We build assembly and packing cells for appliance and electronics plants, and each cell holds one four-axis SCARA robot arm on a pedestal.
We now buy these arms complete and want a design of our own, for 500 a year.

1. The reach is 825 mm from the first axis to the tool shaft, with 12 kg on the shaft, gripper included.
2. The first two axes each turn at least 120° to either side. The tool travels at least 175 mm up and down.
3. With the arm straight, the tool passes at 9 m/s or more. It lifts at 1.4 m/s and turns at 1,400°/s, or faster.
4. It returns to a taught point within ±0.03 mm horizontally.
5. Nothing rises more than 600 mm above the mounting face, where the guard's roof lies. The arm weighs at most 55 kg.
6. It bolts to our pedestals: four M10 threads on 160 x 130 mm, and two 6 mm dowels 134 mm apart, midway along the 160.
7. Our grippers clamp on a 20 mm shaft end with 20 mm free and a flat 1 mm deep. They need a way of 12 mm through the shaft.
8. Twenty signal lines and four 6 mm air lines run from the base to the outer arm. No cable or hose may hang outside, where it catches on fixtures.
9. The controller stands apart, on single-phase 220 V, and draws 2,200 W at most.
10. It works indoors at 0 to 45 °C, to IP30.
11. A power failure must not drop the load. A fitter must be able to free the vertical axis by hand, also after an emergency stop. No homing run is allowed at switch-on.
12. The factory cost, without the controller, is to be €4,500 or less.

---

**Getting the cables past two joints**

The ban on outside hoses settles the layout before the loads do. Nine strands of 6 mm make a bundle 22 mm across, and it has to pass two joints that each swing to both sides. Hollow-shaft reducers would take it straight through, but their motors would then stand beside the joints and drive them by belts, and such sets cost more than plain cup sets. With €4,500 to spend I lead the bundle round each reducer instead. It climbs a column behind the first axis (J1), runs forward in a cap and drops into the inner arm on the J1 axis. At the elbow (J2) it drops out below, into a housing under the arm, and climbs a riser into the outer arm. The drives keep the other side of each joint: J1's motor hangs in the base, and J2's stands in the outer arm.

The column costs swing. I make it a wedge with faces at 45°, so the inner arm clears it up to ±135°. Between two clamps about 430 mm of bundle is free to twist: 135° / 0.43 m = 314° a metre. That asks for wire rated for 360. Cap, arm and elbow housing are shallow, so the bundle's middle bends at 24.5 to 27 mm, and the wires run without jackets between the clamps.

**Twelve kilograms at 825 mm**

The inner arm lies between base and cap, only 45 mm deep and 100 wide. As a box with walls of 8 and 11 mm its second moment is (100·45³ − 78·29³)/12 = 601,000 mm⁴, openings left out. The payload then bends the quill end down by about 0.2 mm in ductile iron and 0.5 mm in aluminium. Stress is no issue: the snag below, with 697 N m, brings 697,000·22.5/601,000 = 26 MPa, and ductile iron yields at about 250. So stiffness chooses iron. Base and cap are plain cast iron, since they don't move. The chassis of the outer arm and the elbow housing swing farthest out and are cast in aluminium A356. At 500 a year all of these are sand castings, milled where something seats; milling them from solid would spend the cost aim on chips.

J1 carries about 216 N m of tilt: 97 from the payload, the rest from my estimate of the arms' own weight. A flanged crossed roller bearing with static 35 kN on a pitch radius of 36.5 mm bears 1,280 N m. The worst case is the lift pulling up against a snagged load. A peak of 1,100 N would bring 908 N m, and with the arms' weight about 1,030, for a factor of 1.2. With a roller standing on the bearing's oil bore I estimate 1,050 N m, so there, with the axial load added, it would have nothing in reserve. So I cap the lift's drive at 700 N, for slower starts: 1,050 / (700·0.825 + 119) is about 1.5. A snag at full lift speed pulls harder, since nut and rotor run on; whether the bearing survives that is to be tested. Both joints use this bearing, the same spacer and a size 32 strain wave set, so one bearing is bought in quantity and the two sets differ only in ratio, input bore and lubricant. The bearing's maker sets the preload.

J1 has a 750 W motor and 80:1. At 360°/s its input turns at 4,800 rpm, the limit in grease. The set gives 153 N m rated and 395 peak, and I limit the drive to 140 and 300. With the arm stretched and loaded I estimate 15 kg m², so 300 N m gives 20 rad/s².

J2 has 600 W and 50:1. In grease, 4,800 rpm would mean 576°/s at the elbow, and the tool would pass at 5.18 + 3.77 = 8.95 m/s, just short of the 9 asked. So J2 runs in oil, at 6,250 rpm and 750°/s, with a sight tube, a breather and a drain plug. With J1 at full speed and the elbow square, the payload alone pulls 12·6.28²·0.45·0.375 = 80 N m on J2, and the arm brings that to an estimated 126. The drive gives 240 peak but 72 continuously, so this can't be held for long.

**One shaft that lifts and turns**

A separate screw beside a spline shaft would need a carriage and a second guide. I take a combined ball screw and spline shaft, 20 mm across with a 14 mm bore and two rotary nuts. The spline nut sits in the arm's nose and the screw nut on a steel bracket above it. Collars on the shaft meet urethane washers 2 mm past each end of the 200 mm stroke.

The lift (J3) has 400 W, one AT5 belt at 1:1 and a lead of 20 mm: 5,000 rpm gives 1,666 mm/s, and 1.27 N m gives about 360 N after losses. Load and shaft weigh 123 N.

The turn (J4) has 200 W. It needs 17.6:1 to give 10.5 N m continuously and 1,600°/s at 4,700 rpm. In one AT3 stage the large pulley would be 370 mm across, in an arm 120 wide. Two stages, 22:106 and 26:95, fit. At the peak of 24 N m the second belt pulls 24/0.0454 = 530 N, on teeth that bear 630.

Both J3 and J4 have brakes. The screw's lead drives back, so with only the screw nut held the shaft would spiral down through a free spline nut. J3's brake holds 1.5 N m, or 470 N at the shaft. A button on the outer arm feeds both brakes past the controller's outputs, so it also works after an emergency stop. Absolute encoders with a backup cell save the homing run. The cell sits on a door in the base, and a fresh one is plugged in before the old one comes out.

**Closing it, and opening it again**

The outer arm's cover is moulded in PC-ABS with a 3 mm wall, in a tool without slides; the two screw holes in its side wall have to be drilled afterwards. The user socket, four air unions and the button sit on a steel plate on two pillars, which stays behind with its leads when the cover lifts off. The flat lids are laser-cut sheet, so they need no tools of their own. The two motor pulleys are bought, and the other three are turned and hobbed; adapters and spacers are turned.

Each bearing is built up with its flexspline and spacer on the bench and then lowered into one bore, which centres bearing and circular spline. J2's motor, adapter and wave generator come out upward while twelve screws keep the bearing on the chassis. The screw nut, its bracket and the J3 belt go in as one with the shaft. The J3 and J4 motors and the countershaft slide on slots to tension their belts. The strands are drawn in before the cover and the lids go on, and each clamp is closed where a hand reaches: behind the rear window, on a hatch under the inner arm, and on a bracket in the outer arm.

**Against the brief**

1. Reach and payload: met, 825 mm and 12 kg on torque and bearing load. I estimate 0.6 mm of sag and a first mode near 12 Hz, both to be tested.
2. Travel: met up and down, 200 mm. Swing: ±135° on both axes with the present stop pads; whether the buffers asked for below leave ±120° is to be checked.
3. Speed: met with the shaft raised and a light gripper, 10.1 m/s, 1.67 m/s and 1,600°/s; with 12 kg there, to be tested once it's worked out how far the load's centre may hang below the shaft's end. Missed with 12 kg on the lowered shaft: at 10.1 m/s it pulls outward with 12·(6.28²·0.45 + 19.4²·0.375) = 1,900 N, 239 mm under the nut, and 1,900·239/597 = 760 MPa is too much for the shaft. There the arm must go slower. The controller must cap its speed by load and shaft height, to be worked out, or a breaking shaft throws the load; does the buyer need 9 m/s there?
4. Repeatability: to be tested.
5. Height: met, 521 mm with the shaft at its upper stop. Mass: met, 48 kg.
6. Pedestal: met for the bolts, four 11 mm holes on 160 x 130 mm. The two 6 mm dowel holes are drawn on the given places, but only to the general tolerance, ±0.5 mm on 134. They need a fit and a position of their own before release, or the base may not go on.
7. Gripper: met, 24 mm free, a flat 1 mm deep and a 14 mm bore.
8. Lines: twenty signal lines and four 6 mm tubes, met only as far as the sockets on the outer arm, all inside. From there the gripper's own lines cross to the shaft in the open; will the buyer allow that above the arm?
9. Supply: to be tested. The motors add up to 1,950 W at their shafts; at 85% efficiency all four at once would draw 2,290 W, so 2,200 holds only if the duty never asks for that. Peaks ask for more: J2 alone gives 240·13.1 = 3,140 W at peak torque and full speed. So the controller measures its whole draw and slows the arm before it passes 2,200 W, at some cost in cycle time.
10. IP30: to be tested. Vents and joint gaps are 2 mm. The guard round the shaft ends 0.5 mm above the screw nut, since at 2 mm the gap at its foot would be 2.5, the size of the probe. That leaves 1.4, or 1.9 on one side when the play of cover and guard puts it 0.6 off centre. Heat at 45 °C: to be tested, as the cover has no vents and only the service lids below have slots. So is a start at 0 °C, with stiff oil and grease.
11. Holding: met at rest, 470 N against 123. If the brake closes in 25 ms, a load at rest falls up to 3 mm first. One already going down at 1.67 m/s runs 1,670·0.025 = 42 mm in that time, and on until the brake stops it; how far has to be worked out, then tested. Release: met after an emergency stop, which leaves the 24 V supply on, and also when that supply is dead: a 24 V battery of 1.2 Ah in the controller's cabinet then feeds the button. The two brakes draw 2·0.3 = 0.6 A, so an hour with the button held takes half of it. The freed load sinks, so the fitter must hold it first; a warning beside the button isn't in the model yet. No homing run: met, as the cell's 3.4 Ah last 17,000 hours at 0.2 mA.
12. Cost: not costed; quotes and assembly hours have to be added up against the €4,500 before release. Plain cup sets, shared joint parts, sand castings and flat lids serve it.

The weak spots are my trade-offs. The stop pads are meant for the drives' peaks, on J1 300/0.066 = 4,500 N or 10 MPa, which has to be checked against the urethane. They don't hold a loaded arm at full speed: the payload alone brings ½·8.2·6.28² = 160 J, so the drives must brake first. Drives can fail, so J1 and J2 need buffers that stop it from full speed; their travel has to be worked out and tested, and may take the 15° of swing beyond the brief's 120°. The model below still lacks these buffers, and the controller its speed cap for the lowered shaft; I won't release the arm without both. The harness is a wearing part. J1's grease has no speed in reserve. Unbolted, the robot topples, so base and inner arm have M8 threads for eyebolts, and it hangs on both until the floor bolts are in.

design.py (build123d, millimetres) builds the pieces and their assembly, and ends with product, the parts list, where each made piece names the folder of its shop programs. Its other words: bodies: what moves as one, the first standing still; joins: how the copies of a body hold; joints: a tree, each at 0 in the pose drawn; stops: copies that meet at the end of a range; couples: gears, screws, belts and cables; cables: drawn only; order: each copy with the way it comes from, and how far; show: about six seconds of the product at work; stands: false if it is held, hung or bolted down; mounted: what a wall, door or bench holds; yearly: how many are made in a year; spec: the ratings, loads, sizes and flows of such a product; drives: what moves each axis; tools: tool points with their payload; unit: two parts of one bought reducer or screw; tolerances: datums, sizes and fits that matter, by piece. Part 1 of 4:

FILE: design.py
"""Four-axis SCARA robot, 825 mm reach, 12 kg payload, with its harness inside the arms."""

import functools
import math

from build123d import *


# The base with its column, the cap and the inner arm are iron castings, and the outer arm's castings are aluminium
# Castings stand on the floor's level under their joint's axis. The parts of a reducer stack
# count z from the inner arm's face into the joint.

# ---- Axes and heights
L1, L2 = 450, 375  # J1 to J2, J2 to the quill
SWING, ROLL, STROKE, OVERTRAVEL = 135, 360, 200, 2
BASE_TOP, COLUMN_TOP, CAP_UNDER, CAP_TOP = 147, 206, 223, 262
ARM_UNDER, ARM_TOP = 173, 218
NOSE_UNDER, CHASSIS_UNDER, SEAM = 204, 220, 260
LID_T, PLATE_T = 1.5, 2
FIT, LEAD_IN = 0.03, 0.5  # off a spigot; chamfer

# ---- Threads and screws
PITCH = {2.5: 0.45, 3: 0.5, 4: 0.7, 5: 0.8, 6: 1, 8: 1.25}
TAP_DRILL = {2.5: 2.05, 3: 2.5, 4: 3.3, 5: 4.2, 6: 5, 8: 6.8}
CLEAR = {2.5: 2.9, 3: 3.4, 4: 4.5, 5: 5.5, 6: 6.6, 8: 9}
RUN_OUT, DRILL_POINT = 2, 140  # pitches drilled beyond a blind thread; point angle
CAP_HEAD = {3: (5.5, 2.5), 4: (7, 3), 5: (8.5, 4), 6: (10, 5), 8: (13, 6)}  # ISO 4762: head, key
BUTTON_HEAD = {2.5: (4.7, 1.4, 1.5), 3: (5.7, 1.65, 2), 4: (7.6, 2.2, 2.5), 5: (9.5, 2.75, 3)}  # ISO 7380: head, height, key
SUNK_HEAD, SUNK_KEY = 2.24, {3: 2, 4: 2.5}  # ISO 10642: head over thread size; key
COLUMN_DOWEL, HUB_DOWEL, CUP_DOWEL = (6, 16, 9), (4, 10, 5.5), (5, 12, 6.5)  # ISO 2338: diameter, length, depth of each hole
MASTER_PIN, MASTER_AT = 4, {1: (39.5, 0), 2: (58, 32)}  # a pin through these holes sets J1 and J2 to zero
MASTER_DOWEL = (MASTER_PIN, 60, 4)  # J2's holes lie open when the elbow turns, so the inner arm's is blind: the pin's diameter and length, the hole's depth
MASTER_PLUG, MASTER_PLUG_HEAD = (4.1, 6), (7, 4)  # closes the chassis's hole from inside: diameter, length
WASHER = (5.3, 10, 1)  # ISO 7089 M5
THREAD = {"lid": 5.5, "end plate": 7.5, "connector plate": 7.5, "J2 motor": 7.5, "deep": 12.5, "nut flange": 11.2, "boss": 8.5, "foot": 7.5, "earth": 5.5, "idler": 11.5, "pillar": 8,
          "hub": 11, "cup": 13.5, "cover": 8, "eye": 16, "guide": 6, "bush": 6, "service": 7, "column": 19, "stack": 14.5, "door": 7.5}  # blind depths

# ---- Base
FOOT_REAR, FOOT_FRONT, FOOT_W, FOOT_T, FOOT_R = -123, 65, 156, 13, 7
FOOT_HOLES, FOOT_HOLE = [(x, y) for x in (-111, 49) for y in (-65, 65)], 11  # M10 floor bolts on 160 x 130
PAD_Z, PAD_REACH, PAD_R = 10.5, 10, 8
FOOT_DOWELS, FOOT_DOWEL = [(-31, y) for y in (-67, 67)], 6
RELIEF_W, RELIEF_H = 84, 1.5
BASE_R, BASE_TAPER, BASE_REAR, BASE_REAR_W, WAIST_R = 62, 12, -129, 92, 120
BASE_EDGE, SEAT_EDGE, FOOT_BLEND = 2.5, 1, 2.5
PANEL_DEPTH, PANEL_Z, PANEL_RUN, PANEL_SLOPE, PANEL_R = 2, (30, 131), 40, 7, 16  # the shallow panel round the front
MOTOR_ROOM_R, BAY_W, BAY_X, BAY_TOP, BAY_R = 54, 60, (-114, -94), 133, 6
DECK_UNDER, DECK_BORE, WINDOW_Z = 104, 79, (24, 127)
BASE_EYE, ARM_EYE, EYE_BOSS_D, EYE_SPOT = (-70, 33), (360, 38), 20, 2  # M8 for eyebolts, and under the arm for a shipping bracket
BOTTOM_X, BOTTOM_W, BOTTOM_R, BOTTOM_RECESS = (-119, 58), 114, 12, 3.5
BOTTOM_SCREWS = [(x, y) for x in (-100, -45, 46) for y in (-48, 48)]
REAR_PLATE_W, REAR_PLATE_Z = 84, (16, 136)
REAR_SCREWS = [(y, z) for y in (-37, 37) for z in (22, 76, 130)]
BAY_SEAT_W, BAY_SEAT_Z, BAY_SEAT_R, BASE_CLAMP_Z, BASE_EARTH = 57, (98, 126), 5.5, 119, (-23, 119)  # a bare face behind the rear window, for the harness clamp and the earth screw
DOOR_X, DOOR_Z, DOOR_LAP, DOOR_SEAT = (-116, -62), (34, 98), (3, 10), 43.5  # the battery door on the far flank: its window, its overlap, its seat
DOOR_SCREWS = [(x, z) for x in (-112, -66) for z in (29, 103)]

# ---- Column and shoulder cap
COLUMN_REAR, COLUMN_NOSE_R, WEDGE = -124.5, 12, 76  # its slanted faces lie on |y| = -x - WEDGE
COLUMN_BLEND, NECK_BLEND, STEP_Z, STEP_R = 5, 6, 142, 5  # into the base's top and the cap's underside; the step down to the base's rear face
PAD, PAD_GAP = {1: (15, 30, 6), 2: (20, 16, 8)}, 0.4  # stop pads: width, height, thickness; their distance from the arm at its limit
J1_PAD_LEVER, J1_PAD_RUN_OUT = 66, 4
DUCT_AT, DUCT_D = (-105.5, 0), 28
COLUMN_SCREWS, COLUMN_DOWELS = [(-108.5, y) for y in (-22.5, 22.5)], [(-117.5, y) for y in (-31, 31)]
CAP_R, CAP_TAPER, CAP_WALL, CAP_FLOOR, CAST_DRAFT = 53, 7, 9, 231, 1
DOWEL_SLOT = 1  # the cap's far dowel hole is a slot, this much longer in line with the near one, so that both dowels go in
CABLE_BORE, CAP_SPOT_D, SPOT_DEPTH, CAST_FILLET = 52, 14, 1.5, 2.5
DUCT_RAMP = (26, 5, 9)  # eases the edge that the harness bends over: width, run, rise
CAP_LID_SCREWS = [(x, s * y) for x, y in ((-119, 32), (-53, 42), (22, 42.5)) for s in (-1, 1)]
LID_INSET = 1
LAMP_AT, LAMP_D, LAMP_BEZEL, LAMP_THREAD, LAMP_L = (-100, -19), 23, 8, 12, 12

# ---- Inner arm, a cored box
ARM_W, ARM_R, ARM_REAR, ARM_FRONT = 100, 2, -38, 513
END_SCREWS = [(y, z) for y in (-45, 45) for z in (-18, 18)]
ARM_WALL, ARM_SIDE, ARM_CORE_R, ARM_OPENING = 8, 11, 5, 68
HUB_PAD_T, HUB_PAD_L, HUB_SPOT, CHAFE_D = 10, 44, (9.5, 5.2), 67  # the wall that the hub screws are sunk in, and the disc over them
HATCH_X, HATCH, HATCH_LID, HATCH_R, HATCH_RECESS = 180, (70, 50), (96, 72), 10, 3.5
HATCH_SCREWS = [(x, y) for x in (-41, 41) for y in (-29, 29)]
BUSH_D, BUSH_T, BUSH_BORE, BUSH_EDGE, BUSH_SCREWS = 94, 3, 46, 2, [(0, -39.5), (0, 39.5)]
CLAMP_BORE, CLAMP_WALL, CLAMP_W, CLAMP_H, CLAMP_FOOT, CLAMP_T = 22, 1.6, 10, 13.3, 17, 2  # as the bundle spreads its lining
CLAMP_SPACER = (4.3, 10, 4)  # under the hatch's clamp, so that the bundle passes over the hatch's edges: bore, diameter, length

# ---- Flanged crossed roller bearing of J1 and J2, with one-piece rings that its maker preloads
RING_D, RING_Z, FLANGE_Z, GREASE_HOLE = 92, 6, (25, 31), (2.5, 14, 20)  # grease hole: diameter, level, bearing
XR_PITCH, XR_ROLLER, XR_MIDDLE, XR_END = 73, 8, 17, 23
HUB_D, HUB_SPIGOT, HUB_CIRCLE, HUB_N, HUB_DOWEL_AT = 68, (40, 3), 58, 12, (24.5, 15)
CUP_FACE, CUP_PILOT, SEAL_OD, SEAL_B = 24, 3.5, 80, 4.5
CORD, GROOVE_W, GROOVE_DEPTH = 1.5, 2, 1.15

# ---- Strain wave cup sets of size 32
WAVE = dict(size=32, od=110, w=14, circle=100, n=16, long=44, pd=81.28, boss=52, bore=26, boss_circle=40, screws=8, pin_circle=44, stand=6.2, hub=31.4, oldham=38)
RATIO, RING_TURN = {1: 80, 2: 50}, {1: 0, 2: 9.5 * 360 / WAVE["n"]}
CUP_WALL, CUP_BOSS_T, WAVE_BALLS = 0.012, 6.8, 23
CUP_RING_D, CUP_RING_BORE, CUP_RING_T = 64, 16, 6  # the hardened ring under the cup's screws, 1.5 d wide on each side of them; the boss holds it 5 off the diaphragm
CUP_ROOM, RIM_RELIEF, REDUCER_RING = 84, 1.5, 87  # the cup runs free all round and at its open end; O-rings between the rings
SPACER_PLAY = 0.5  # the spacer centres nothing
SPLINE_SEAT = CUP_FACE + WAVE["long"] - WAVE["w"] - WAVE["stand"]
DECK_TOP, ADAPTER2_Z = ARM_UNDER - SPLINE_SEAT - WAVE["w"], ARM_TOP + SPLINE_SEAT + WAVE["w"]
ADAPTER1_D, ADAPTER1_T, ADAPTER1_SPIGOT, ADAPTER1_CIRCLE, ADAPTER1_RING = 104, 7.5, 5.5, 93, 76
ADAPTER1_RELIEF = (95, 1.5)  # for the tips of the housing screws
ADAPTER2_D, ADAPTER2_T, ADAPTER2_SKIRT, ADAPTER2_BEVEL = 112.4, 13, 3, (1.7, 4)
ADAPTER2_EVERY, HEAD_POCKET = 4, (7.5, 4.5)  # every fourth screw of the stack holds the adapter; the heads of the others lie under it
MOTOR_RING = {1: 73, 2: 53}  # O-rings under the motor flanges
END_WASHER_D, END_WASHER_T, END_THREAD = 25, 1.5, 12

# ---- Oil bath of J2, with M5 ports and an M3 drain. J1 has the same bearing and spacer, runs in grease, and has their ports plugged
OIL_PORT, PORT_THREAD, PORT_SPOT = 5, 3.5, (6.5, 0.3)
DRAIN_TURN, DRAIN_WAY, PLUG_HEAD = 90, 11, (5.5, 3, 2.5)  # in the bearing's outer ring, behind a hole in the chassis; the plug's head, its height and key
DRAIN_PORT, DRAIN_THREAD, DRAIN_BORE, PLUG_THREAD = 3, 3, 2, 2.5  # the thread ends short of the race, and only the small bore opens into the root of its vee
GAUGE_TURN, GAUGE_Z, GAUGE_NOTCH = 0, (FLANGE_Z[1] + SPLINE_SEAT) / 2, (12, 251)  # a clear tube from the spacer up to the adapter; its notch in the chassis: width, floor
GAUGE_AT, BREATHER_AT, BREATHER = (36, 0), (0, 37), (8, 7)  # in the adapter; the breather's port is the filler
BANJO_D, BANJO_L, SIGHT_D = 9, 11, 4
OIL_WAY, OIL_WAY_TURN = (3, 2), 112.5  # grooves under the cup's boss and under its ring let the oil in and out of the cup: width, depth

# ---- AC servo motors: 80 frame with pilot 70 and circle 90, 60 frame with pilot 50 and circle 70
FRAME = {80: dict(pilot=70, circle=90, screw=6, corner=104), 60: dict(pilot=50, circle=70, screw=5, corner=80)}
MOTOR = {
    1: dict(frame=80, body=72, brake=0, shaft=19, out=28.2, collar=8.5, end=5, key=(6, 14), watts=750, rated=2.39, peak=8.36, grams=(1680, 430, 120)),
    2: dict(frame=60, body=84, brake=0, shaft=14, out=26.5, collar=6.8, end=5, key=(5, 16), watts=600, rated=1.91, peak=6.68, grams=(1200, 280, 120)),
    3: dict(frame=60, body=78, brake=32, shaft=14, out=30, collar=4, end=0, key=(5, 20), watts=400, rated=1.27, peak=4.44, grams=(920, 220, 120)),
    4: dict(frame=60, body=56, brake=32, shaft=11, out=30, collar=4, end=4, key=(4, 16), watts=200, rated=0.637, peak=2.23, grams=(530, 130, 120)),
}
MOTOR_FLANGE, MOTOR_PILOT, ENCODER_H, PLUG_OUT, PLUG_W, BRAKE_GRAMS = 8, 3, 20, 12, 9, 480
MOTOR_SHIELD, MOTOR_TAIL, CODE_DISC, BRAKE_DISC = 12, 10, (30, 8), (44, 4)
KEY_SEAT = {4: (2.5, 1.8), 5: (3, 2.3), 6: (3.5, 2.8)}  # DIN 6885: depth in the shaft, in the hub

# ---- Elbow cable housing, about J2
ELBOW_R, ELBOW_UNDER, ELBOW_TOP, ELBOW_WALL, ELBOW_ROOF, ELBOW_RIM, ELBOW_EDGE = 45.5, 125, 166, 7, 5, (66, 168), 3
RISER_TURN, RISER_L, RISER_W, RISER_R, RISER_BLEND = 180 - SWING, 44, 30, 7, 3  # it lies square to the inner arm at either limit of J2
RISER_OFFSET = (85, 76)  # from J2, along the riser and across it
RISER_TOP, RISER_DUCT, RISER_SCREW, RISER_SPOT = 197.5, (22, 20, 4), 15.8, (8, 5)
ELBOW_LID_SCREWS = [(-41.5, 0), (0, -41.5), (0, 41.5), (69, -23), (72, 31.5)]

# ---- Chassis, about J2
OUTER_R, CHASSIS_DRAFT, CHASSIS_EDGE, NOSE_R, NOSE_BLEND = 60, 4.5, 2, 53, 24
FLOOR_TOP, ROOM_W, ROOM_X, THROAT_W, LIP_R, LIP_TOP = 224.5, 106, (44, 335), 87, 56.5, 263
SLAB_TOP, SLAB_END, DUCT_EASE = 228, 150, 4  # the floor is thicker round the stop lug
J2_BOSS_R, J2_BOSS_TOP, RING_WAY, NOSE_BORE, NOSE_FLOOR = 60, 269, 92.4, 96, 219
COVER_SCREW_Z, COVER_SCREW_TURNS = 284.5, (157.5, 202.5)
POST_D, POST_Y, POST_DRAFT, BOSS_TOP = 14, 46, 1.5, 231
LUG_LIP, LUG_R, LUG_PLAY, J2_PAD_LEVER, J2_PAD_Z = 1.5, 2, 0.2, 77, 207  # the stop lug, which the riser hangs on
SERVICE_X, SERVICE_SIZE, SERVICE_WINDOW, SERVICE_SCREW = (167, 281), (28, 110), (16, 64), (8, 51)
VENT, VENT_PITCH, VENT_N = (14, 2), 5, 12  # slots for cooling air, too narrow for the IP30 probe

# ---- Harness bracket, between the riser and the J3 pulley
WALL_X, WALL_W, WALL_TOP, WALL_GATE, WALL_BEND = 92.5, 100, 339, 66, 3
WALL_FOOT, WALL_PAD, WALL_SCREWS = 25.5, (66, 91, 24, 4), [(74, y) for y in (-44, 44)]
SHELF_Z, SHELF_W, SHELF_END, GATE_TOP, WALL_CLAMP_Z = 254, 62, 134, 260, 278
STRIP_WALL, STRIP_LEG = 1, 3.5  # the rubber strip on its top edge, which the leads cross

# ---- Screw-spline unit 20 x 20, with the quill fully raised
QUILL_D, QUILL_BORE, QUILL_END, QUILL_L, QUILL_LEAD, QUILL_TURN = 20, 14, 151, 368, 20, 37
QUILL_FLAT, SPLINE_TURNS, SPLINE_BALL = (8, 16), (10, 130, 250), 2.8
COLLAR_D, COLLAR_H, COLLAR_Z, COLLAR_SLIT, COLLAR_SCREW, COLLAR_SEAT, COLLAR_SPOT = 36, 10, 175, 1.5, 14.2, 4.5, 8
STOP_T, STOP_D, SHAFT_HOLE = 3, 33, 21
SNAP_WIRE, SNAP_DROP, SNAP_SEAT = 2, 2, 22.2  # DIN 7993 A20 on the quill's head, shut in by the upper collar
NUT_D, NUT_TAIL, NUT_CIRCLE, NUT_N, NUT_THREAD, NUT_BALL = 40, 33, 32, 6, 8, 3
NUT_RING_D, NUT_FLANGE_D, NUT_FLANGE_T, NUT_FLANGE_CIRCLE = 56, 72, 6, 64
SPLINE_NUT_Z, SPLINE_RING_H, SCREW_NUT_L, SCREW_RING_H = (190, 249), 12, 48, 15
SCREW_NUT_TOP = QUILL_END + QUILL_L - COLLAR_H - STROKE - OVERTRAVEL - STOP_T
BOSS_D, BOSS_UNDER, BOSS_FLANGE_T = 40, 186.5, 2.5
BOSS_BORE, BOSS_SPIGOT, BOSS_N, BOSS_NOTCH = 36.8, 2, 3, 2.5  # a blade in the notch and the collar's slit sets J3 and J4 to zero
BRACKET_TOP, BRACKET_DECK, BRACKET_D, BRACKET_BORE, BRACKET_FLANGE_D, BRACKET_FLANGE_T, BRACKET_SPIGOT = 293.5, 12, 94, 82, 111, 5, 5
BRACKET_CIRCLE, BRACKET_TURNS, BRACKET_GATE = 103, (-105, -53, 0, 53, 105), (62, 281)
PILLARS, PILLAR_AF, PILLAR_L, PILLAR_STUD = [(-39, -16), (-39, 16)], 7, 125, 6

# ---- AT belts: pitch, teeth of the belt, of the driver and of the driven pulley, width, lower edge
# At J4's peak of 24 N m the first belt pulls 130 N on 6 teeth that bear 210, and the second 530 N on 10 teeth that bear 630, both at top speed.
BELT = {"J3": (5, 130, 32, 32, 16, 261), "J4 first": (3, 117, 22, 106, 20, 280), "J4 second": (3, 133, 26, 95, 25, 226.5)}
FLANK = 25  # degrees
AT = {  # under and back: the belt's two faces from its cords; tooth: its tip width and height; groove: floor width and depth; round: the pulley's tip radius
    5: dict(under=0.61, back=0.89, tooth=(2.5, 1.2), groove=(2.7, 1.25), round=0.5),
    3: dict(under=0.21, back=0.59, tooth=(1.5, 1), groove=(1.6, 1.05), round=0.15),
}
MOTOR_PULLEY = {3: ("J3", 1.5, 0.5, 32), 4: ("J4 first", 1, 0.5, 18)}  # belt, flange, side play, hub; the hub butts on the shaft's shoulder
SET_SCREW_Z, SET_SCREW_L, PULLEY_WASHER = 282.5, 6, (4.3, 15, 1.25)  # two set screws hold the J3 pulley, an end screw the J4 pulley
WEB_T, J3_PULLEY_H, J4_PULLEY_H, J4_PULLEY_ROOF, J4_ROOM, PULLEY_EDGE = 3, 24.5, 26, 8, 73, 1
GUIDE_D, GUIDE_T, GUIDE_CIRCLE, GUIDE_N = 94, 1, 79, 3
IDLER_Z, IDLER_T, IDLER_WEB, IDLER_BELL, IDLER_RIM_BORE, IDLER_HUB, IDLER_SLEEVE = 279.5, 21, 4, (44, 52), 91, 30, 5
PINION_Z, SHAFT_D, SHAFT_SHOULDER, SHAFT_END, SHAFT_KEY = (226, 252), 15, 19, 28, (5, 20)
BALL_SEAT = 34.98  # N7 on the outer rings
BALL_OD, BALL_B, BALL_RING, BALL_Z, BALL_GAP, CIRCLIP = 35, 11, 21.4, 254.5, 20, (37, 1.5, 1.6)  # 6202; DIN 472
CARRIER_Z, CARRIER_T, CARRIER_TOP, CARRIER_L, CARRIER_BOSS, CARRIER_LIP, CARRIER_SLOT, CARRIER_PAD = 253, 6, 300.5, 78, 42, 31, 29, (86, 107, 8.5)
SLIDE_W, SLIDE_T, SLIDE_R, SLOT_TRAVEL = 103, 5, 4, 4
SLIDE_EYES = [(0, y) for y in (-41, 41)]  # M4, for the spring gauge that tensions the belt, and for cable ties
MOTOR_PLATE_L, MOTOR_PLATE_SLOT, MOTOR_Z = 64, 15, {3: 291.5, 4: 309}

# ---- Cover, about J2
COVER_WALL = 3
COVER_DRAFT, COVER_LEAN, CROWN_R, CREASE_H = 1.5, 2.2, 210, 10
CREST = [(-70, 116), (-30, 142), (0, 156), (40, 168), (80, 174), (120, 176), (160, 174), (210, 167), (250, 158), (300, 143), (350, 123), (400, 97), (445, 66)]  # x, height over the seam
CREASE = [(-70, 50), (15, 61), (80, 66), (150, 66), (215, 63), (295, 55), (355, 47), (400, 39), (445, 28)]  # x, height over the seam
CREASE_STEP = [(-70, 2), (0, 2.6), (150, 2.6), (300, 1.6), (400, 0.4), (445, 0.2)]  # x, how far the wall steps in
RIDGE = [(-70, 40), (-30, 30), (10, 19), (80, 14), (200, 13), (300, 15), (360, 20), (400, 26), (445, 29)]  # x, size of the blend from wall to roof
TURRET_TOP, TURRET_R, TURRET_REAR, TURRET_REAR_R, TURRET_BLEND, TURRET_DRAFT = 423, 29, 280, 24, 8, 1
TURRET_RIM = 1.8
TURRET_LEDGE, TURRET_DECK, TURRET_WINDOW_END, COLLAR_WAY = 4, 2.5, 343, 42
WINDOW_PLAY, PANEL_SCREWS = 0.5, [(315, 0), (336, 0)]  # the cover lifts off over the socket plate
GUARD_D, GUARD_FLANGE_D, GUARD_FLANGE_T, GUARD_GAP = 46, 49, 1.2, 0.5  # the gap over the screw nut keeps the IP30 probe out

# ---- Sockets and boards
AIR_PORTS, USER_SOCKET_AT, BUTTON_AT = [(x, y) for x in (307, 323) for y in (-13, 13)], (290.5, 0), (269.5, 0)
UNION_THREAD, UNION_HEAD, UNION_H, UNION_L, UNION_PORT, TUBE_D = 11, 13, 4, 23, 13, 6
PANEL_NUT_T, PANEL_PLAY, SOCKET_FLATS = 3, 0.3, 1.5
BUTTON_THREAD, BUTTON_HEAD_D, BUTTON_D, BUTTON_L, BUTTON_TRAVEL = 12, 14, 9, 18, 1.5
USER_THREAD, USER_FLANGE, USER_L, USER_MOUTH = 18, 22, 23, (14, 12)
REAR_AIR, REAR_USER = [(y, 33) for y in (-22.5, -7.5, 7.5, 22.5)], (-18, 94)
REAR_SOCKETS, SOCKET_OUT, SOCKET_IN = {"Power": ((0, 63), 32, 36), "Encoder": ((17.5, 94), 20, 23)}, 18, 14  # place, thread, nut
BOARD_T, BOARD_HOLE, BOARD_R, BOARD_PLUG_H = 1.6, 3.2, 2, 7
SMALL_BOARD, SMALL_BOARD_HOLES = (44, 30), [(x, y) for x in (-18, 18) for y in (-11, 11)]
JUNCTION_BOARD, JUNCTION_BOARD_HOLES = (44, 44), [(x, y) for x in (-18, 18) for y in (-18, 18)]
BATTERY_BOARD_AT, JUNCTION_BOARD_AT, BRAKE_BOARD_AT = (-99, 66), (24, 283), (24, 322)  # on the battery door; on the harness bracket
BATTERY_PLUGS = {"cell": (-9, -6), "spare": (9, -6), "backup": (-9, 6)}
JUNCTION_PLUGS = {"trunk": (0, 16), 2: (-15, 0), 3: (0, 0), 4: (15, 0)}
BRAKE_PLUGS, PAIR_OFFSET = {"control": (0, -10), "button": (0, 10), 3: (-9, 10), 4: (9, 10)}, 2.5  # supply and outputs, a pair each, share the control plug
STANDOFF_H, STANDOFF_D, CELL_AT, CELL_D, CELL_L, CLIP_FOOT, CLIP_THREAD, CLIP_T, CLIP_W = 8, 4.2, (-73, 70), 17, 50, 6, 5, 0.6, 12
ARM_EARTH, INNER_EARTH, EARTH_BOSS, LUG_T, LUG_L, LUG_SLEEVE = (72, 26), (HATCH_X - 15, -18), (12, 2), 0.8, 18.3, 4.9

# ---- Harness: nine strands of 6 in a sleeve, eight round one, and three by three in the riser
STRAND_D, STRAND_PITCH, STRAND_RING, HARNESS_BEND, ELBOW_BEND, RISER_BEND, LEAD_BEND = 6, 6.2, 8, 26.5, 27, 24.5, 3.1  # a loose lead bends to so many diameters
CAP_LEVEL, ARM_LEVEL, ELBOW_LEVEL, RISE_LEVEL = 250, {1: 197, 2: 194}, 138, 242  # of the bundle's middle
BOW, BOW_BEND, BOW_RUN, CLAMP_RUN = 22, 70, 58, 22  # its bows of slack in the inner arm, and its straight run through the clamp
SIGNAL_D, WIRE_D, TIE_H, TIE_W, TIE_BORE, TIE_STUD = 4.5, 2.5, 32, 4.8, (18.6, 9), 5


def polar(r, angle):
    return r * math.cos(math.radians(angle)), r * math.sin(math.radians(angle))


def bolt_circle(d, n, phase=0, x=0):
    return [(x + polar(d / 2, phase + 360 * k / n)[0], polar(d / 2, phase + 360 * k / n)[1]) for k in range(n)]


def shifted(points, by):
    return [(x + by[0], y + by[1]) for x, y in points]


def slope(angle):
    return math.tan(math.radians(angle))


def pitch_r(pitch, teeth):
    return pitch * teeth / (2 * math.pi)


def centre_distance(name):
    pitch, teeth, n1, n2 = BELT[name][:4]
    r1, r2, c = pitch_r(pitch, n1), pitch_r(pitch, n2), pitch * teeth / 4
    for _ in range(20):
        a = math.asin((r1 - r2) / c)
        c = (pitch * teeth - r1 * (math.pi + 2 * a) - r2 * (math.pi - 2 * a)) / (2 * math.cos(a))
    return round(c, 2)


def riser_point(along, across=0):
    """From the riser's middle; across counts to the left of its length, toward the far side."""
    (ux, uy), u, v = polar(1, RISER_TURN), RISER_OFFSET[0] + along, across - RISER_OFFSET[1]
    return u * ux - v * uy, u * uy + v * ux


def slide_screws(x, half):
    return [(x + dx, y) for dx in (-half, half) for y in (-POST_Y, POST_Y)]


SHAFT_X = L2 - centre_distance("J4 second")
MOTOR_X = {2: 0, 3: L2 - centre_distance("J3"), 4: SHAFT_X - centre_distance("J4 first")}
POSTS = [(slide_screws(MOTOR_X[j], MOTOR_PLATE_SLOT), MOTOR_Z[j] - SLIDE_T) for j in (3, 4)] + [(slide_screws(SHAFT_X, CARRIER_SLOT), CARRIER_Z)]
SLIDE_TOPS = [MOTOR_Z[3], MOTOR_Z[4], CARRIER_Z + CARRIER_T]
RISER_AT, RISER_SCREWS = riser_point(0), [riser_point(-RISER_SCREW), riser_point(RISER_SCREW)]
RISE_AT = riser_point(-2 * RISER_BEND)  # where the harness rises in the outer arm
LID_SCREWS = [(s * SERVICE_SCREW[0], -s * SERVICE_SCREW[1]) for s in (-1, 1)]  # diagonal, so that a service lid fits either way round
SERVICE_SCREWS = [place for x in SERVICE_X for place in shifted(LID_SCREWS, (x, 0))]
BRACKET_SCREWS = [polar(BRACKET_CIRCLE / 2, a) for a in BRACKET_TURNS]
ADAPTER1_SCREWS = bolt_circle(ADAPTER1_CIRCLE, 4, 180 / WAVE["n"])
SPLINE_SCREWS = {j: bolt_circle(WAVE["circle"], WAVE["n"], phase) for j, phase in RING_TURN.items()}
CUP_SCREWS, HUB_SCREWS = bolt_circle(WAVE["boss_circle"], WAVE["screws"]), bolt_circle(HUB_CIRCLE, HUB_N)
ADAPTER2_SCREWS = SPLINE_SCREWS[2][::ADAPTER2_EVERY]
HOUSING2_SCREWS = [at for at in SPLINE_SCREWS[2] if at not in ADAPTER2_SCREWS]
CUP_DOWELS = bolt_circle(WAVE["pin_circle"], 2, 180 / WAVE["screws"])
BAY_SEAT_X, BASE_CLAMP_SCREW = DUCT_AT[0] + CLAMP_H, (DUCT_AT[1] + CLAMP_FOOT, BASE_CLAMP_Z)
MOTOR_SCREWS = {frame: bolt_circle(f["circle"], 4, 45) for frame, f in FRAME.items()}
NUT_FLANGE_SCREWS, NUT_SCREWS, GUIDE_SCREWS = bolt_circle(NUT_FLANGE_CIRCLE, NUT_N), bolt_circle(NUT_CIRCLE, NUT_N), bolt_circle(GUIDE_CIRCLE, GUIDE_N)
BOSS_SCREWS = bolt_circle(NUT_FLANGE_CIRCLE, BOSS_N, 180 / NUT_N)
WALL_CLAMP_SCREW = (RISE_AT[1] + CLAMP_FOOT, WALL_CLAMP_Z)
WALL_STANDOFFS = shifted(JUNCTION_BOARD_HOLES, JUNCTION_BOARD_AT) + shifted(SMALL_BOARD_HOLES, BRAKE_BOARD_AT)
BALL_TOP = BALL_Z + 2 * BALL_B + BALL_GAP
SHAFT_TOP = BALL_TOP + SHAFT_END - LEAD_IN
SHAFT_KEY_Z = BALL_TOP + (IDLER_SLEEVE + SHAFT_END) / 2
DECK_FACE, ARM_MIDDLE, PAD_FACE = TURRET_TOP - PLATE_T, (ARM_UNDER + ARM_TOP) / 2, ARM_W / 2 + PAD_GAP
MIN, MAX = (Align.CENTER, Align.CENTER, Align.MIN), (Align.CENTER, Align.CENTER, Align.MAX)


# ======== Features, used inside a BuildPart

def top(z):
    """A face that looks up."""
    return Plane.XY.offset(z)


def under(z):
    """A face that looks down; holes on it keep their x and y."""
    return Plane((0, 0, z), (1, 0, 0), (0, 0, -1))


def spots(face, points):
    flip = -1 if face.z_dir.Z < -0.5 or face.z_dir.X < -0.5 or face.z_dir.Y > 0.5 else 1
    return [face.location * Location((u, flip * v)) for u, v in points]


def facing_x(x, way):
    """A face across x that looks along way; points on it are (y, z)."""
    return Plane((x, 0, 0), (0, 1, 0), (way, 0, 0))


def facing_y(y, way):
    """A face across y that looks along way; points on it are (x, z)."""
    return Plane((0, y, 0), (1, 0, 0), (0, way, 0))


def half_section(points):
    with BuildSketch(Plane.XZ) as section:
        Polygon(*points, align=None)
    return section.sketch


def turn(points, mode=Mode.ADD):
    """Revolves the half section (r, z) about z."""
    revolve(half_section(points), Axis.Z, mode=mode)


def sink(face, points, profile):
    """Cuts a hole with the half section (r, depth) at each point of the face."""
    with BuildPart() as drill:
        turn([(0, 0), *((r, -depth) for r, depth in profile), *([(0, -profile[-1][1])] if profile[-1][0] else [])])
    with Locations(*spots(face, points)):
        add(drill.part, mode=Mode.SUBTRACT)


def holes(face, points, d, depth, chamfered=0):
    sink(face, points, [(d / 2 + chamfered, 0), (d / 2, chamfered), (d / 2, depth)] if chamfered else [(d / 2, 0), (d / 2, depth)])


def tapped(face, points, size, depth):
    """Blind threads, with the tap drill's run-out and point."""
    r, drilled = TAP_DRILL[size] / 2, depth + RUN_OUT * PITCH[size]
    sink(face, points, [(size / 2, 0), (size / 2, depth), (r, depth), (r, drilled), (0, drilled + r / slope(DRILL_POINT / 2))])


def dowel_holes(face, points, dowel):
    r, depth = dowel[0] / 2, dowel[2]
    sink(face, points, [(r, 0), (r, depth), (r - 0.1, depth), (r - 0.1, depth + 1), (0, depth + 1 + (r - 0.1) / slope(DRILL_POINT / 2))])


def countersunk(face, points, size, depth):
    head, r = SUNK_HEAD * size / 2, CLEAR[size] / 2
    sink(face, points, [(head, 0), (r, head - r), (r, depth)])


def raise_up(sketch, z0, z1, taper=0, mode=Mode.ADD):
    """Extrudes the plan from z0 to z1; with a taper it narrows on the way."""
    extrude(Pos(0, 0, z0) * sketch, amount=z1 - z0, taper=taper, mode=mode)


def disc(d, x=0, y=0):
    with BuildSketch() as plan:
        with Locations((x, y)):
            Circle(d / 2)
    return plan.sketch


def oblong(x0, x1, w, r=0, y=0):
    with BuildSketch() as plan:
        with Locations(((x0 + x1) / 2, y)):
            RectangleRounded(x1 - x0, w, r) if r else Rectangle(x1 - x0, w)
    return plan.sketch


def flatted(thread, play=0, at=(0, 0)):
    """A socket's barrel, or with play its hole: two flats keep it from turning."""
    with BuildSketch() as plan:
        with Locations(at):
            Circle((thread + play) / 2)
            Rectangle(2 * thread, thread - SOCKET_FLATS + play, mode=Mode.INTERSECT)
    return plan.sketch


def level_edges(part, z):
    return [e for e in part.edges() if abs(e.bounding_box().min.Z - z) < 0.01 and abs(e.bounding_box().max.Z - z) < 0.01]


def deck_and_column(outline, plan, root, deck, end, blend, edge, taper=0):
    """A column blends out of a level deck, and both are cut to the outline. One round runs along the deck's edge, over the blend and on along the column."""
    with BuildPart() as body:
        raise_up(disc(2 * L1), root, deck)
        raise_up(plan, deck, end, taper)
        fillet([e for e in level_edges(body.part, deck) if not e.is_closed], blend)
        add(outline, mode=Mode.INTERSECT)
        fillet(max(level_edges(body.part, deck), key=lambda e: e.length), edge)
    return body.part


# ======== Base, column and shoulder cap

def waisted_plan(radius, taper, rear, rear_w, inset=0, corner=3):
    """Round about J1, narrowing by taper degrees and sweeping out to parallel sides at the rear."""
    r, half, sweep_r = radius - inset, rear_w / 2 - inset, WAIST_R + inset
    a = polar(r, 90 + taper)
    b_y = half + sweep_r * (1 - math.cos(math.radians(taper)))
    b = (a[0] - (a[1] - b_y) / slope(taper), b_y)
    c = (b[0] - sweep_r * math.sin(math.radians(taper)), half)
    with BuildSketch() as plan:
        with BuildLine():
            ThreePointArc((a[0], -a[1]), (r, 0), a)
            for s in (1, -1):
                Line((a[0], s * a[1]), (b[0], s * b[1]))
                RadiusArc((b[0], s * b[1]), (c[0], s * c[1]), s * sweep_r)
                Line((c[0], s * half), (rear + inset, s * half))
            Line((rear + inset, half), (rear + inset, -half))
        make_face()
        if corner:
            fillet(plan.vertices().group_by(Axis.X)[0], corner)
    return plan.sketch


def base_plan(stock=0):
    return waisted_plan(BASE_R, BASE_TAPER, BASE_REAR - stock, BASE_REAR_W, corner=0)


def pad_plan(x, y):
    """The lowered corner round a floor bolt; it runs out over the foot's edges."""
    sx, sy, size = math.copysign(1, x), math.copysign(1, y), 4 * PAD_REACH
    middle = x + sx * (size / 2 - PAD_REACH)
    return oblong(middle - size / 2, middle + size / 2, size, PAD_R, y + sy * (size / 2 - PAD_REACH))


def bottom_plan(gap=0):
    return oblong(BOTTOM_X[0] - gap, BOTTOM_X[1] + gap, BOTTOM_W + 2 * gap, BOTTOM_R + gap)


def foot_plate():
    with BuildPart() as plate:
        raise_up(oblong(FOOT_REAR, FOOT_FRONT, FOOT_W, FOOT_R), 0, FOOT_T)
    return plate.part


def column_plan():
    """A wedge that the inner arm just clears at both ends of its swing; it runs out past the flanks."""
    with BuildSketch() as plan:
        Polygon((-WEDGE, 0), (-2 * WEDGE, WEDGE), (-2 * WEDGE, -WEDGE), align=None)
        fillet(plan.vertices().sort_by(Axis.X)[-1], COLUMN_NOSE_R)
    return plan.sketch


def base_crown(stock=0):
    """The base's top with the column, which is cast on it."""
    foot, head = STEP_Z - 2 * STEP_R, COLUMN_TOP + stock
    with BuildPart() as outline:
        raise_up(base_plan(stock), foot, head)
    with BuildPart() as crown:
        add(deck_and_column(outline.part, column_plan(), foot, BASE_TOP, head, COLUMN_BLEND, BASE_EDGE))
        with BuildSketch(Plane.XZ) as step:
            Polygon((COLUMN_REAR, 2 * head), (2 * BASE_REAR, 2 * head), (2 * BASE_REAR, STEP_Z + BASE_REAR), (COLUMN_REAR, STEP_Z + COLUMN_REAR - BASE_REAR), align=None)
            fillet(step.vertices().group_by(Axis.X)[-1].sort_by(Axis.Y)[0], STEP_R)
        extrude(amount=BASE_R, both=True, taper=-CAST_DRAFT - 0.05, mode=Mode.SUBTRACT)
    return crown.part


def base_body(stock=0, foot=None, crown=None):
    """The outside of the base; with stock and a drafted foot and crown, as it is cast."""
    (low, high), d, s = PANEL_Z, PANEL_DEPTH, PANEL_SLOPE
    with BuildPart() as base:
        raise_up(base_plan(stock), -stock, STEP_Z - 2 * STEP_R)
        add(crown or base_crown())
        with BuildSketch(Plane.XZ.rotated((0, 0, -90 - BASE_TAPER))):
            Polygon((BASE_R + d, low - s), (BASE_R + d, high + s), (BASE_R - d, high - s), (BASE_R - d, low + s), align=None)
        revolve(axis=Axis.Z, revolution_arc=180 + 2 * BASE_TAPER, mode=Mode.SUBTRACT)
        for side in (1, -1):  # the panel's ends on the flat flanks
            out, back = Vector(*polar(1, side * (90 + BASE_TAPER))), Vector(*polar(1, side * (180 + BASE_TAPER)))
            flank = Plane(out * BASE_R + Vector(0, 0, (low + high) / 2), back, out)
            for depth, grow in ((-d, -s), (d, s)):
                with BuildSketch(flank.offset(depth)) as end:
                    Rectangle(PANEL_RUN + grow, high - low + 2 * grow, align=(Align.MIN, Align.CENTER))
                    fillet(end.vertices().group_by(Axis.X)[-1], PANEL_R + grow)
            loft(ruled=True, mode=Mode.SUBTRACT)
        add(foot or foot_plate())
        blend = [base_plan().wire().offset_2d(w, Kind.INTERSECTION) for w in (1.7 * FOOT_BLEND, 0.3 * FOOT_BLEND, -0.1)]
        add(Solid.make_loft([Pos(0, 0, FOOT_T + h) * w for w, h in zip(blend, (-0.3 * FOOT_BLEND, 0.3 * FOOT_BLEND, 1.3 * FOOT_BLEND))], ruled=True) & Solid.make_box(FOOT_FRONT - FOOT_REAR - FOOT_BLEND - 0.3, FOOT_W, 2 * FOOT_T, Plane((FOOT_REAR + FOOT_BLEND, -FOOT_W / 2, 0))))
    return base.part


def door_plan(lap=(0, 0)):
    """The battery window, or with its overlap the door, lying flat: y is the height."""
    return oblong(DOOR_X[0] - lap[0], DOOR_X[1] + lap[0], DOOR_Z[1] - DOOR_Z[0] + 2 * lap[1], BAY_R, sum(DOOR_Z) / 2)


def door_recess():
    return facing_y(DOOR_SEAT, -1) * door_plan([lap + WINDOW_PLAY for lap in DOOR_LAP])


def bay_seat():
    return facing_x(BAY_SEAT_X, 1) * oblong(-BAY_SEAT_W / 2, BAY_SEAT_W / 2, BAY_SEAT_Z[1] - BAY_SEAT_Z[0], BAY_SEAT_R, sum(BAY_SEAT_Z) / 2)


def base_room():
    """The motor room, the cable bay behind it with its two windows, and the duct up the column."""
    with BuildPart() as room:
        for plan, ceiling in ((disc(2 * MOTOR_ROOM_R), DECK_UNDER), (oblong(BAY_X[0], 0, BAY_W, BAY_R), DECK_UNDER), (oblong(*BAY_X, BAY_W, BAY_R), BAY_TOP)):
            with BuildPart():
                raise_up(plan, -2 * FOOT_T, ceiling)
                fillet(edges().group_by(Axis.Z)[-1], CAST_FILLET)
        with BuildSketch(facing_x(sum(BAY_X) / 2, 1)):
            with Locations((0, sum(WINDOW_Z) / 2)):
                RectangleRounded(BAY_W, WINDOW_Z[1] - WINDOW_Z[0], BAY_R)
        extrude(amount=BASE_REAR - sum(BAY_X) / 2 - 2 * FOOT_T)
        extrude(facing_y(0, -1) * door_plan(), amount=-BASE_R)
        raise_up(disc(DUCT_D, *DUCT_AT), BAY_SEAT_Z[1], COLUMN_TOP + 2 * FOOT_T)
    return room.part


def j1_pad_face(side):
    """The seat of a stop pad on the column's nose; the inner arm's flank lies flat on the pad just past its limit."""
    along, behind = Vector(*polar(1, side * SWING)), Vector(*polar(1, side * (SWING + 90)))
    return Plane(along * J1_PAD_LEVER + behind * (PAD_FACE + PAD[1][2]) + Vector(0, 0, COLUMN_TOP - PAD[1][1] / 2), along, -behind)


def j1_pad_seats():
    """The plans of the two rebates, which run out at the nose."""
    reach, plans = PAD[1][0] / 2 + J1_PAD_RUN_OUT, []
    for side in (1, -1):
        face = j1_pad_face(side)
        with BuildSketch() as plan:
            with Locations(tuple(face.origin + (face.z_dir - face.x_dir / 2) * reach)[:2]):
                RectangleRounded(3 * reach, 2 * reach, J1_PAD_RUN_OUT + 0.1, rotation=side * SWING)
        plans.append(plan.sketch)
    return plans


def make_base():
    with BuildPart() as base:
        add(base_body())
        add(base_room(), mode=Mode.SUBTRACT)
        holes(top(BASE_TOP), [(0, 0)], WAVE["od"], BASE_TOP - DECK_TOP, SEAT_EDGE)  # circular spline, spacer and bearing
        holes(top(DECK_TOP), [(0, 0)], CUP_ROOM, RIM_RELIEF)
        holes(under(DECK_UNDER), [(0, 0)], DECK_BORE, DECK_TOP - DECK_UNDER, LEAD_IN)  # motor adapter
        holes(top(DECK_TOP), SPLINE_SCREWS[1], 4, DECK_TOP - DECK_UNDER)
        holes(top(DECK_TOP), ADAPTER1_SCREWS, 5, DECK_TOP - DECK_UNDER)
        tapped(top(COLUMN_TOP), COLUMN_SCREWS, 8, THREAD["column"])
        dowel_holes(top(COLUMN_TOP), COLUMN_DOWELS, COLUMN_DOWEL)
        for seat in j1_pad_seats():
            raise_up(seat, COLUMN_TOP - PAD[1][1], COLUMN_TOP, mode=Mode.SUBTRACT)
        holes(top(BASE_TOP), [BASE_EYE], EYE_BOSS_D, EYE_SPOT)
        tapped(top(BASE_TOP - EYE_SPOT), [BASE_EYE], 8, THREAD["eye"])
        for x, y in FOOT_HOLES:
            raise_up(pad_plan(x, y), PAD_Z, FOOT_T + 1, mode=Mode.SUBTRACT)
        holes(under(0), FOOT_HOLES, FOOT_HOLE, FOOT_T)
        holes(under(0), FOOT_DOWELS, FOOT_DOWEL, FOOT_T + 1)
        raise_up(oblong(BASE_REAR, FOOT_FRONT, RELIEF_W), 0, RELIEF_H, mode=Mode.SUBTRACT)
        raise_up(bottom_plan(0.5), 0, BOTTOM_RECESS, mode=Mode.SUBTRACT)
        tapped(under(BOTTOM_RECESS), BOTTOM_SCREWS, 3, THREAD["lid"])
        tapped(facing_x(BASE_REAR, -1), REAR_SCREWS, 4, THREAD["connector plate"])
        extrude(bay_seat(), amount=sum(BAY_X) / 2 - BAY_SEAT_X, mode=Mode.SUBTRACT)
        tapped(facing_x(BAY_SEAT_X, -1), [BASE_CLAMP_SCREW, BASE_EARTH], 4, THREAD["foot"])
        extrude(door_recess(), amount=-BASE_R, mode=Mode.SUBTRACT)
        tapped(facing_y(DOOR_SEAT, 1), DOOR_SCREWS, 3, THREAD["door"])
    return base.part


def make_bottom_cover():
    with BuildPart() as cover:
        raise_up(bottom_plan(), 0, LID_T)
        holes(top(LID_T), BOTTOM_SCREWS, CLEAR[3], LID_T)
    return cover.part


def make_battery_door():
    """Carries the cell and its board, which stands on end. It lies on its outer face: y is the height."""
    with BuildPart() as door:
        raise_up(door_plan(DOOR_LAP), 0, PLATE_T)
        holes(top(PLATE_T), [*DOOR_SCREWS, CELL_AT], CLEAR[3], PLATE_T)
        holes(top(PLATE_T), shifted([at[::-1] for at in SMALL_BOARD_HOLES], BATTERY_BOARD_AT), STANDOFF_D, PLATE_T)
    return door.part


def make_connector_plate():
    """Lies flat: its x is the robot's y, and its y the height."""
    with BuildPart() as plate:
        raise_up(oblong(-REAR_PLATE_W / 2, REAR_PLATE_W / 2, REAR_PLATE_Z[1] - REAR_PLATE_Z[0], 4, sum(REAR_PLATE_Z) / 2), 0, PLATE_T)
        holes(top(PLATE_T), REAR_SCREWS, CLEAR[4], PLATE_T)
        holes(top(PLATE_T), REAR_AIR, UNION_THREAD + PANEL_PLAY, PLATE_T)
        for at, thread, *_ in (*REAR_SOCKETS.values(), (REAR_USER, USER_THREAD)):
            raise_up(flatted(thread, PANEL_PLAY, at), 0, PLATE_T, mode=Mode.SUBTRACT)
    return plate.part


def cap_plan(inset=0, corner=2):
    """At the rim; with its draft, the cap comes flush with the column at the seam."""
    lean = round((CAP_TOP - COLUMN_TOP) * slope(CAST_DRAFT))
    return waisted_plan(CAP_R, CAP_TAPER, COLUMN_REAR - lean, BASE_REAR_W + 2 * lean, inset, corner)


def cap_body(stock=0):
    rim, seam = CAP_TOP + stock, COLUMN_TOP - stock
    with BuildPart() as outline:
        raise_up(cap_plan(-stock * slope(CAST_DRAFT)), rim, seam, CAST_DRAFT)
    return deck_and_column(outline.part, column_plan(), rim, CAP_UNDER, seam, NECK_BLEND, BASE_EDGE, CAST_DRAFT)


def cap_room(stock=0):
    """The cable room, the duct from the column and the opening on the J1 axis."""
    width, run, rise = DUCT_RAMP
    with BuildPart() as room:
        raise_up(cap_plan(CAP_WALL, 4), CAP_TOP + 6 * stock, CAP_FLOOR)
        fillet(level_edges(room.part, CAP_FLOOR), CAST_FILLET)
        raise_up(disc(DUCT_D, *DUCT_AT), COLUMN_TOP - 6 * stock, CAP_TOP + 6 * stock)
        loft([Pos(0, 0, CAP_FLOOR - rise) * disc(width, *DUCT_AT), Pos(run, 0, CAP_FLOOR) * disc(width, *DUCT_AT)])
        raise_up(disc(CABLE_BORE - 2 * stock), CAP_UNDER - 6 * stock, CAP_FLOOR)
    return room.part


def dowel_slot():
    with BuildSketch() as plan:
        with Locations(COLUMN_DOWELS[1]):
            SlotCenterToCenter(DOWEL_SLOT, COLUMN_DOWEL[0], rotation=90)
    return plan.sketch


def make_shoulder_cap():
    with BuildPart() as cap:
        add(cap_body())
        add(cap_room(), mode=Mode.SUBTRACT)
        holes(top(CAP_FLOOR), [(0, 0)], CABLE_BORE, CAP_FLOOR - CAP_UNDER, BUSH_EDGE)
        holes(top(CAP_FLOOR + CAST_FILLET), COLUMN_SCREWS, CAP_SPOT_D, SPOT_DEPTH + CAST_FILLET)
        holes(top(CAP_FLOOR), COLUMN_SCREWS, CLEAR[8], CAP_FLOOR - COLUMN_TOP)
        holes(top(CAP_FLOOR), [MASTER_AT[1]], MASTER_PIN, CAP_FLOOR - CAP_UNDER)
        dowel_holes(under(COLUMN_TOP), COLUMN_DOWELS[:1], COLUMN_DOWEL)
        raise_up(dowel_slot(), COLUMN_TOP, COLUMN_TOP + COLUMN_DOWEL[2], mode=Mode.SUBTRACT)
        tapped(top(CAP_TOP), CAP_LID_SCREWS, 2.5, THREAD["lid"])
    return cap.part


def make_cap_lid():
    with BuildPart() as lid:
        raise_up(cap_plan(LID_INSET), 0, LID_T)
        holes(top(LID_T), CAP_LID_SCREWS, CLEAR[2.5], LID_T)
        holes(top(LID_T), [LAMP_AT], LAMP_THREAD + PANEL_PLAY, LID_T)
    return lid.part

# ======== Joints J1 and J2

def ring_profile(bore, outside, t, c=LEAD_IN):
    r, o = bore / 2, outside / 2
    return [(r, c), (r + c, 0), (o - c, 0), (o, c), (o, t - c), (o - c, t), (r + c, t), (r, t - c)]


def oil_way():
    """A groove right across, between the cup's screws."""
    return Rot(0, 0, OIL_WAY_TURN) * oblong(-XR_PITCH / 2, XR_PITCH / 2, OIL_WAY[0])


def make_flexspline_ring():
    """Hardened and ground, so that the screws keep their preload; it spreads it over the cup's boss, and shuts the dowels in."""
    with BuildPart() as ring:
        turn(ring_profile(CUP_RING_BORE, CUP_RING_D, CUP_RING_T))
        holes(under(0), CUP_SCREWS, CLEAR[8], CUP_RING_T)
        raise_up(oil_way(), 0, OIL_WAY[1], mode=Mode.SUBTRACT)
    return ring.part


def cover_screw_face(r, angle, z=COVER_SCREW_Z):
    return Plane((*polar(r, angle), z), z_dir=(*polar(1, angle), 0))


def gauge_face():
    """The mouth of the spacer's oil port."""
    return cover_screw_face((WAVE["od"] - SPACER_PLAY) / 2, GAUGE_TURN - RING_TURN[2], GAUGE_Z)


def drain_face():
    """The spot face of the bearing's oil port."""
    return cover_screw_face(RING_D / 2 - PORT_SPOT[1], DRAIN_TURN - RING_TURN[2], XR_MIDDLE)


def face_groove(ring_bore, z, way):
    middle = (ring_bore + CORD) / 2
    turn([(middle - GROOVE_W / 2, z), (middle + GROOVE_W / 2, z), (middle + GROOVE_W / 2, z + way * GROOVE_DEPTH), (middle - GROOVE_W / 2, z + way * GROOVE_DEPTH)], Mode.SUBTRACT)


def spacer_profile():
    return [(r, FLANGE_Z[1] + z) for r, z in ring_profile(CUP_ROOM, WAVE["od"] - SPACER_PLAY, SPLINE_SEAT - FLANGE_Z[1])]


def make_reducer_spacer():
    """Sets the circular spline at the cup's length from the bearing."""
    with BuildPart() as spacer:
        turn(spacer_profile())
        face_groove(REDUCER_RING, FLANGE_Z[1], 1)
        face_groove(REDUCER_RING, SPLINE_SEAT, -1)
        holes(top(SPLINE_SEAT), SPLINE_SCREWS[1], CLEAR[4], SPLINE_SEAT - FLANGE_Z[1])
        holes(gauge_face(), [(0, 0)], OIL_PORT, CUP_ROOM / 2)
    return spacer.part


def adapter1_profile():
    c, bore, spigot, rim, end = LEAD_IN, FRAME[80]["pilot"] / 2, (DECK_BORE - FIT) / 2, ADAPTER1_D / 2, ADAPTER1_T + ADAPTER1_SPIGOT
    seat, step = ADAPTER1_RELIEF
    return [(bore, c), (bore + c, 0), (rim - c, 0), (rim, c), (rim, ADAPTER1_T - step), (seat / 2, ADAPTER1_T - step), (seat / 2, ADAPTER1_T), (spigot, ADAPTER1_T), (spigot, end - c), (spigot - c, end), (bore, end)]


def make_j1_motor_adapter():
    middle, root = ADAPTER1_T + ADAPTER1_SPIGOT / 2, DECK_BORE / 2 - GROOVE_DEPTH
    with BuildPart() as adapter:
        turn(adapter1_profile())
        turn([(root, middle - GROOVE_W / 2), (DECK_BORE / 2, middle - GROOVE_W / 2), (DECK_BORE / 2, middle + GROOVE_W / 2), (root, middle + GROOVE_W / 2)], Mode.SUBTRACT)
        face_groove(MOTOR_RING[1], 0, 1)
        holes(under(0), MOTOR_SCREWS[80], 6, ADAPTER1_T)
        holes(under(0), ADAPTER1_SCREWS, CLEAR[5], ADAPTER1_T)
    return adapter.part


def adapter2_profile():
    c, bore, room, recess, rim, (run, rise) = LEAD_IN, FRAME[60]["pilot"] / 2, CUP_ROOM / 2, WAVE["od"] / 2, ADAPTER2_D / 2, ADAPTER2_BEVEL
    return [(bore, RIM_RELIEF), (room, RIM_RELIEF), (room, 0), (recess, 0), (recess, c - ADAPTER2_SKIRT), (recess + c, -ADAPTER2_SKIRT), (rim, -ADAPTER2_SKIRT),
            (rim, ADAPTER2_T - rise), (rim - run, ADAPTER2_T), (bore + c, ADAPTER2_T), (bore, ADAPTER2_T - c)]


def make_j2_motor_adapter():
    """Comes off with motor and wave generator, while twelve screws under it keep the stack and the bearing on the chassis."""
    with BuildPart() as adapter:
        turn(adapter2_profile())
        face_groove(REDUCER_RING, 0, 1)
        face_groove(MOTOR_RING[2], ADAPTER2_T, -1)
        tapped(top(ADAPTER2_T), MOTOR_SCREWS[60], 5, THREAD["J2 motor"])
        holes(top(ADAPTER2_T), ADAPTER2_SCREWS, CLEAR[4], ADAPTER2_T)
        holes(under(0), HOUSING2_SCREWS, *HEAD_POCKET)
        holes(top(ADAPTER2_T), [GAUGE_AT, BREATHER_AT], OIL_PORT, ADAPTER2_T)
        for a in COVER_SCREW_TURNS:
            tapped(cover_screw_face(ADAPTER2_D / 2, a, COVER_SCREW_Z - ADAPTER2_Z), [(0, 0)], 4, THREAD["cover"])
    return adapter.part


# ======== Inner arm

def arm_ends():
    """J1 and J2: the axis, the face that bears on the bearing, the face that the harness passes, and the way from the first to the second."""
    return (0, under(ARM_UNDER), top(ARM_TOP), 1), (L1, top(ARM_TOP), under(ARM_UNDER), -1)


def hub_dowel_at(x, way):
    return x + polar(*HUB_DOWEL_AT)[0], -way * polar(*HUB_DOWEL_AT)[1]


def hatch_plan(size, grow=0):
    return oblong(HATCH_X - size[0] / 2 - grow, HATCH_X + size[0] / 2 + grow, size[1] + 2 * grow, HATCH_R + grow)


def arm_room(stock=0, beyond=0):
    """The inside of the box, less the pads and bosses that stand in it."""
    with BuildPart() as room:
        with BuildSketch(facing_x(ARM_REAR - beyond, 1)):
            with Locations((0, ARM_MIDDLE)):
                RectangleRounded(ARM_W - 2 * ARM_SIDE, ARM_TOP - ARM_UNDER - 2 * ARM_WALL, ARM_CORE_R)
        extrude(amount=ARM_FRONT - ARM_REAR + 2 * beyond)
        for x, seat, _, way in arm_ends():
            raise_up(disc(2 * HUB_PAD_L, x) & oblong(ARM_REAR, ARM_FRONT, ARM_W), seat.origin.Z, seat.origin.Z + way * HUB_PAD_T, mode=Mode.SUBTRACT)
        raise_up(disc(EYE_BOSS_D, *ARM_EYE), ARM_UNDER, ARM_TOP, mode=Mode.SUBTRACT)
        raise_up(disc(EARTH_BOSS[0], *INNER_EARTH), ARM_TOP, ARM_TOP - ARM_WALL - EARTH_BOSS[1] - stock, mode=Mode.SUBTRACT)
    return room.part


def make_inner_arm():
    with BuildPart() as arm:
        with BuildSketch(facing_x(ARM_REAR, 1)):
            with Locations((0, ARM_MIDDLE)):
                RectangleRounded(ARM_W, ARM_TOP - ARM_UNDER, ARM_R)
        extrude(amount=ARM_FRONT - ARM_REAR)
        add(arm_room(), mode=Mode.SUBTRACT)
        for x, seat, opening, way in arm_ends():
            pad = opening.offset(ARM_UNDER - ARM_TOP + HUB_PAD_T)
            holes(seat, [(x, 0)], HUB_SPIGOT[0], HUB_SPIGOT[1] + LEAD_IN, LEAD_IN)
            holes(seat, shifted(HUB_SCREWS, (x, 0)), CLEAR[5], HUB_PAD_T)
            dowel_holes(seat, [hub_dowel_at(x, way)], HUB_DOWEL)
            holes(seat, [(x, 0)], 3, HUB_PAD_T)
            holes(pad, shifted(HUB_SCREWS, (x, 0)), *HUB_SPOT)
            holes(opening, [(x, 0)], ARM_OPENING, ARM_WALL + ARM_CORE_R, LEAD_IN)
            tapped(opening, shifted(BUSH_SCREWS, (x, 0)), 3, THREAD["bush"])
        holes(top(ARM_TOP), [MASTER_AT[1]], MASTER_PIN, ARM_WALL)
        dowel_holes(top(ARM_TOP), shifted([MASTER_AT[2]], (L1, 0)), MASTER_DOWEL)
        for face in (top(ARM_TOP), under(ARM_UNDER)):
            tapped(face, [ARM_EYE], 8, THREAD["eye"])
        raise_up(hatch_plan(HATCH), ARM_UNDER, ARM_UNDER + ARM_WALL, mode=Mode.SUBTRACT)
        raise_up(hatch_plan(HATCH_LID, 0.5), ARM_UNDER, ARM_UNDER + HATCH_RECESS, mode=Mode.SUBTRACT)
        holes(under(ARM_UNDER), shifted(HATCH_SCREWS, (HATCH_X, 0)), 3, ARM_WALL)
        tapped(under(ARM_TOP - ARM_WALL - EARTH_BOSS[1]), [INNER_EARTH], 4, THREAD["earth"])
        for x, way in ((ARM_REAR, -1), (ARM_FRONT, 1)):
            tapped(facing_x(x, way), shifted(END_SCREWS, (0, ARM_MIDDLE)), 3, THREAD["end plate"])
    return arm.part


def make_hatch_lid():
    """Carries the inner arm's harness clamp, which is closed outside the arm."""
    with BuildPart() as lid:
        raise_up(hatch_plan(HATCH_LID), 0, LID_T)
        holes(top(LID_T), shifted(HATCH_SCREWS, (HATCH_X, 0)), CLEAR[3], LID_T)
        holes(top(LID_T), [(HATCH_X, CLAMP_FOOT)], CLEAR[4], LID_T)
    return lid.part
